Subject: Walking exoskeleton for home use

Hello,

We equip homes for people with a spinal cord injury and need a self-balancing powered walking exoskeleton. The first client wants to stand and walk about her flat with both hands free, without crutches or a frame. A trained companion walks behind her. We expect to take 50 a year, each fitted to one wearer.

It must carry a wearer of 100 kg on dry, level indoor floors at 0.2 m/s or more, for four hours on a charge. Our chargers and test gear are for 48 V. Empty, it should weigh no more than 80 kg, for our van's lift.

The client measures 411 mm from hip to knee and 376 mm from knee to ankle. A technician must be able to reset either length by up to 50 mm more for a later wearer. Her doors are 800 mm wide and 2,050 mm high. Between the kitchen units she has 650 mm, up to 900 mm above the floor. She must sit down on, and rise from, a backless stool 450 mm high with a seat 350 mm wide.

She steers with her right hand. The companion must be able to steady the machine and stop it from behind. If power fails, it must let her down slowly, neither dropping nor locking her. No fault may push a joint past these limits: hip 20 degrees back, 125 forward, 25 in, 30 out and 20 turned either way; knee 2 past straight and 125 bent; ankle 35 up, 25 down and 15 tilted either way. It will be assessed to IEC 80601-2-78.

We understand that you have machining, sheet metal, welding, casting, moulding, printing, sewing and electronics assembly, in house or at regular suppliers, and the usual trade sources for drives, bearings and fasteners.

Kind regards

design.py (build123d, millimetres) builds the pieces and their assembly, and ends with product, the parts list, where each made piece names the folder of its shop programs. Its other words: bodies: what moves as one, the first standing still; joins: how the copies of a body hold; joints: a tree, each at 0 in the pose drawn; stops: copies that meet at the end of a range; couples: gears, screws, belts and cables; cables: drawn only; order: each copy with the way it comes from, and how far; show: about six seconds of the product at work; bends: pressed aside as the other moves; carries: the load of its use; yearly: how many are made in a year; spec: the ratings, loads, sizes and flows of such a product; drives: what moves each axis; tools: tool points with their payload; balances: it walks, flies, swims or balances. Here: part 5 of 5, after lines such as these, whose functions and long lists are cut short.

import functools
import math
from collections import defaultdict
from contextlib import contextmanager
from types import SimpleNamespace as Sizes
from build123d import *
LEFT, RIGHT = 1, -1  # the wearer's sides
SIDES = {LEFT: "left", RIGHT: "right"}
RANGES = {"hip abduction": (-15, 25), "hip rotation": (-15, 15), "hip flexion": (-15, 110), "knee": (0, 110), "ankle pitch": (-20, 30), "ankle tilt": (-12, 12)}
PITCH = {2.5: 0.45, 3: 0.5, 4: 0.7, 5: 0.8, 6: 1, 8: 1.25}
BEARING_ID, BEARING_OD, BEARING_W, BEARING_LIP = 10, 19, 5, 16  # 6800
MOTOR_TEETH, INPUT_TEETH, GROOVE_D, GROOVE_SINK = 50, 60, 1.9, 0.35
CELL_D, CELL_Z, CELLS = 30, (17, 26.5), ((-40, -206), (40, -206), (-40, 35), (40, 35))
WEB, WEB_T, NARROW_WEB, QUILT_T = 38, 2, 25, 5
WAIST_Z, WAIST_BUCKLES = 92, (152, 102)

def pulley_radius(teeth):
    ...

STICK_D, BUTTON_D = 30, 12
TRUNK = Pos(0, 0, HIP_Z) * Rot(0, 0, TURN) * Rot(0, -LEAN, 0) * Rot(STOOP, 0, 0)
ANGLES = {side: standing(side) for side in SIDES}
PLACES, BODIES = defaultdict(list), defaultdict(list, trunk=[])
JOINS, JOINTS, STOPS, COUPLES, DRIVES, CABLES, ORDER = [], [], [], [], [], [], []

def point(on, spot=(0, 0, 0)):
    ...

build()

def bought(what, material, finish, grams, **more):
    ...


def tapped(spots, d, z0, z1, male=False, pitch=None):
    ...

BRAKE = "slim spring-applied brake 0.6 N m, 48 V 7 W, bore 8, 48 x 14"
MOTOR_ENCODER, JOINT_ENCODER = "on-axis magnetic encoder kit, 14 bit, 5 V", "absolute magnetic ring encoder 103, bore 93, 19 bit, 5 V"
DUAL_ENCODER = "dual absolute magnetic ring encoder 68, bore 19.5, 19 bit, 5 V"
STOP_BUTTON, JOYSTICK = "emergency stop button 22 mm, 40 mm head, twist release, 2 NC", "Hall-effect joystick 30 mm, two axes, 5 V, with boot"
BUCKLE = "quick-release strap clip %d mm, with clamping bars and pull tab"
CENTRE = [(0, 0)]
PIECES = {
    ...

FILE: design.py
    "Brake disc": bought(BRAKE, "steel hub with linings", "dark grey steel", 12),
    "Motor encoder": bought(MOTOR_ENCODER, "PA6", "black plastic", 10),
    "Encoder magnet": bought(MOTOR_ENCODER, "neodymium", "nickel", 0.5),
    "Joint encoder ring": bought(JOINT_ENCODER, "stainless steel 430", "dark grey steel", 35),
    "Joint encoder reader": bought(JOINT_ENCODER, "aluminium", "blue plastic", 6),
    "Dual encoder reader": bought(DUAL_ENCODER, "PA6", "blue plastic", 20),
    "Dual encoder rotor ring": bought(DUAL_ENCODER, "stainless steel 430", "dark grey steel", 8),
    "Dual encoder output ring": bought(DUAL_ENCODER, "stainless steel 430", "dark grey steel", 12),
    "Motor pulley": bought("timing pulley HTD 3M, 50 teeth, 9 mm belt, bore 10, flanged, no hub", "aluminium 6061", "aluminium", 50,
                           threads=[{"male": False, "d": 4, "pitch": PITCH[4], "from": [0, pulley_radius(MOTOR_TEETH), 0], "to": [0, BEARING_ID / 2, 0]}]),
    "Timing belt": bought("timing belt HTD 3M, 9 wide, endless, 366 long, 122 teeth", "rubber", "black rubber", 7, flexible=True),
    "Load cell": bought("button load cell 30 x 9.5, 2 kN, M6 stud", "stainless steel 304", "stainless steel", 45,
                        threads=tapped(CENTRE, 6, 0, -7, True) + tapped(CENTRE, 5, CELL_Z[1] - CELL_Z[0], CELL_Z[1] - CELL_Z[0] - 6)),
    "Load cell amplifier": bought("four-channel load cell amplifier with fieldbus, 12 V 0.5 W", "aluminium", "blue plastic", 25),
    "Battery": bought("lithium-ion battery pack in a flanged case, 46.8 V 14 Ah (13S4P), 40 A, with protection circuit, fuse and thermistor", "ABS",
                      "dark blue plastic", 3400),
    "Computer": bought("embedded computer with two fieldbus ports and finned heat sink, 12 V 15 W", "aluminium", "dark grey paint", 380),
    "Contactor": bought("DC contactor 48 V 100 A, coil 12 V 2 W", "PA6", "grey plastic", 150),
    "Braking resistor": bought("aluminium-clad braking resistor 10 ohm 50 W", "aluminium", "gold", 45),
    "Inertial unit": bought("six-axis inertial measurement unit, 5 V 0.3 W", "aluminium", "orange paint", 15),
    "Stop button": bought(STOP_BUTTON, "PA6", "red plastic", 56, threads=tapped(CENTRE, 22, 0, -14, True, 1.5)),
    "Stop button nut": bought("fixing ring M22 x 1.5", "PA6", "grey plastic", 4, threads=tapped(CENTRE, 22, 0, 4, False, 1.5)),
    "Main switch": bought("latching push switch 19 mm, 48 V 3 A", "stainless steel 304", "stainless steel", 20, threads=tapped(CENTRE, 19, 0, -14, True, 1)),
    "Charging socket": bought("three-pole charging socket 19 mm, 60 V 5 A", "zinc", "nickel", 20, threads=tapped(CENTRE, 19, 0, -14, True, 1)),
    "Panel nut": bought("panel nut M19 x 1", "brass", "nickel", 5, threads=tapped(CENTRE, 19, 0, 4, False, 1)),
    "Joystick": bought(JOYSTICK, "PA6", "black rubber", 70, threads=tapped(CENTRE, STICK_D, 0, -14, True, 1.5)),
    "Joystick nut": bought("fixing ring M30 x 1.5", "PA6", "black plastic", 5, threads=tapped(CENTRE, STICK_D, 0, 4, False, 1.5)),
    "Push button": bought("sealed push button 12 mm, 24 V 0.1 A", "PA6", "dark grey plastic", 4, threads=tapped(CENTRE, BUTTON_D, 0, -10, True, 0.75)),
    "Push button nut": bought("panel nut M12 x 0.75", "brass", "nickel", 2, threads=tapped(CENTRE, BUTTON_D, 0, 4, False, 0.75)),
    "Status light": bought("LED light bar 6 x 127, 5 V 0.5 W, self-adhesive", "PC", "white plastic", 3),
    "Grip": bought("foam grip 38 x 124 for 1 inch tube, closed end", "foam", "#2a2624 rubber", 25),
    "Hoop foam": bought("foam tube 31 x 22, cut to length", "foam", "#161616 rubber", 45),
    "Handle foam": bought("foam grip 31 x 224, bore 22", "foam", "#161616 rubber", 10),
    "Hoop pad": bought("foam roll pad 50 x 150, bore 31, in a cloth sleeve", "foam", "#202022 fabric", 25),
    "Wide buckle": bought(BUCKLE % WEB, "stainless steel 304", "stainless steel", 45),
    "Wide pull tab": bought(BUCKLE % WEB, "fabric", "#c4141c fabric", 0.7),
    "Narrow buckle": bought(BUCKLE % NARROW_WEB, "stainless steel 304", "stainless steel", 32),
    "Narrow pull tab": bought(BUCKLE % NARROW_WEB, "fabric", "#c4141c fabric", 0.5),
}


def stride(swinging, lift):
    moves = {}
    for side, name in SIDES.items():
        ahead = side == swinging
        hip, knee, pitch = ((45, 70, 20) if lift else (32, 36, 12)) if ahead else ((18, 34, 22) if lift else (2, 26, 27))
        angles = (6 if ahead and lift else -1, 8 if ahead else -3, hip, knee, pitch, 8 if ahead and lift else 2)
        moves.update({f"{name} {joint}": round(angle - now) for joint, angle, now in zip(RANGES, angles, ANGLES[side])})
    return {"move": moves, "seconds": 0.9}


SEATED = {f"{name} {joint}": round(angle - now) for side, name in SIDES.items() for joint, angle, now in zip(RANGES, (4, 0, 82, 92, 14, 3), ANGLES[side])}

# Rails
#   48 V: battery (46.8 V, 40 A, own protection) > 30 A fuse on the power board > contactor, which closes after a precharge > bulk capacitors
#     > a 15 A fuse and a 2 x 1.5 mm2 trunk for each leg, from drive board to drive board.
#   12 V, 3 A: made on the power board while the main switch is on, for the computer and the contactor's coil.
#     The stop button lies in the coil's circuit, so it cuts all drives and the brakes close.
#   12 V 1 A, and from it 5 V and 3.3 V, 0.15 A: made on each drive board, for its gates, encoders and controller;
#     the tilt board feeds the foot's amplifier with 12 V through the fieldbus cable.
# Each motor has three phase leads to its own drive board (18 A, 30 A peak); each brake has a switched output there, and both encoders of a joint an input.
# The CAN fieldbus runs from the computer down each leg to the amplifier of the four load cells.
# Joystick, buttons, inertial unit and status light go to the computer.
# The charging socket goes to the power board, which holds the contactor open while it is live; the braking resistor takes what the motors return.
product = {
    "name": "Self-balancing personal walking exoskeleton",
    "yearly": 50,
    "pieces": PIECES,
    "bodies": BODIES,
    "joins": JOINS,
    "joints": sorted(JOINTS, key=lambda joint: "range" not in joint),
    "stops": STOPS,
    "bends": [["Arm strap tail-1", "Left armrest tube-1"]],
    "couples": COUPLES,
    "drives": DRIVES,  # a brake slips at 87 N m at its joint; beyond that the board, woken by its motor, shorts the phases and the wearer sinks slowly
    "cables": CABLES,
    "order": ORDER,  # cap screws are 12.9 and the others 10.9; all go in with medium threadlocker
    "balances": True,
    "tools": [{"on": "Pelvis plate-1", "at": point(TRUNK, (0, 0, WAIST_Z)), "payload_kg": 100}],  # the wearer, who is held at trunk, thighs, shins and feet
    "carries": [{"on": ["Foot plate-1", "Foot plate-2"], "newtons": 1000}],  # the wearer stands on the feet
    "show": [stride(LEFT, True), stride(LEFT, False), stride(RIGHT, True), stride(RIGHT, False), {"move": SEATED, "seconds": 1.5},
             {"move": dict.fromkeys(SEATED, 0), "seconds": 1.5}],
    "spec": {"grams": 80000, "volts": 48, "run_hours": 4},
}
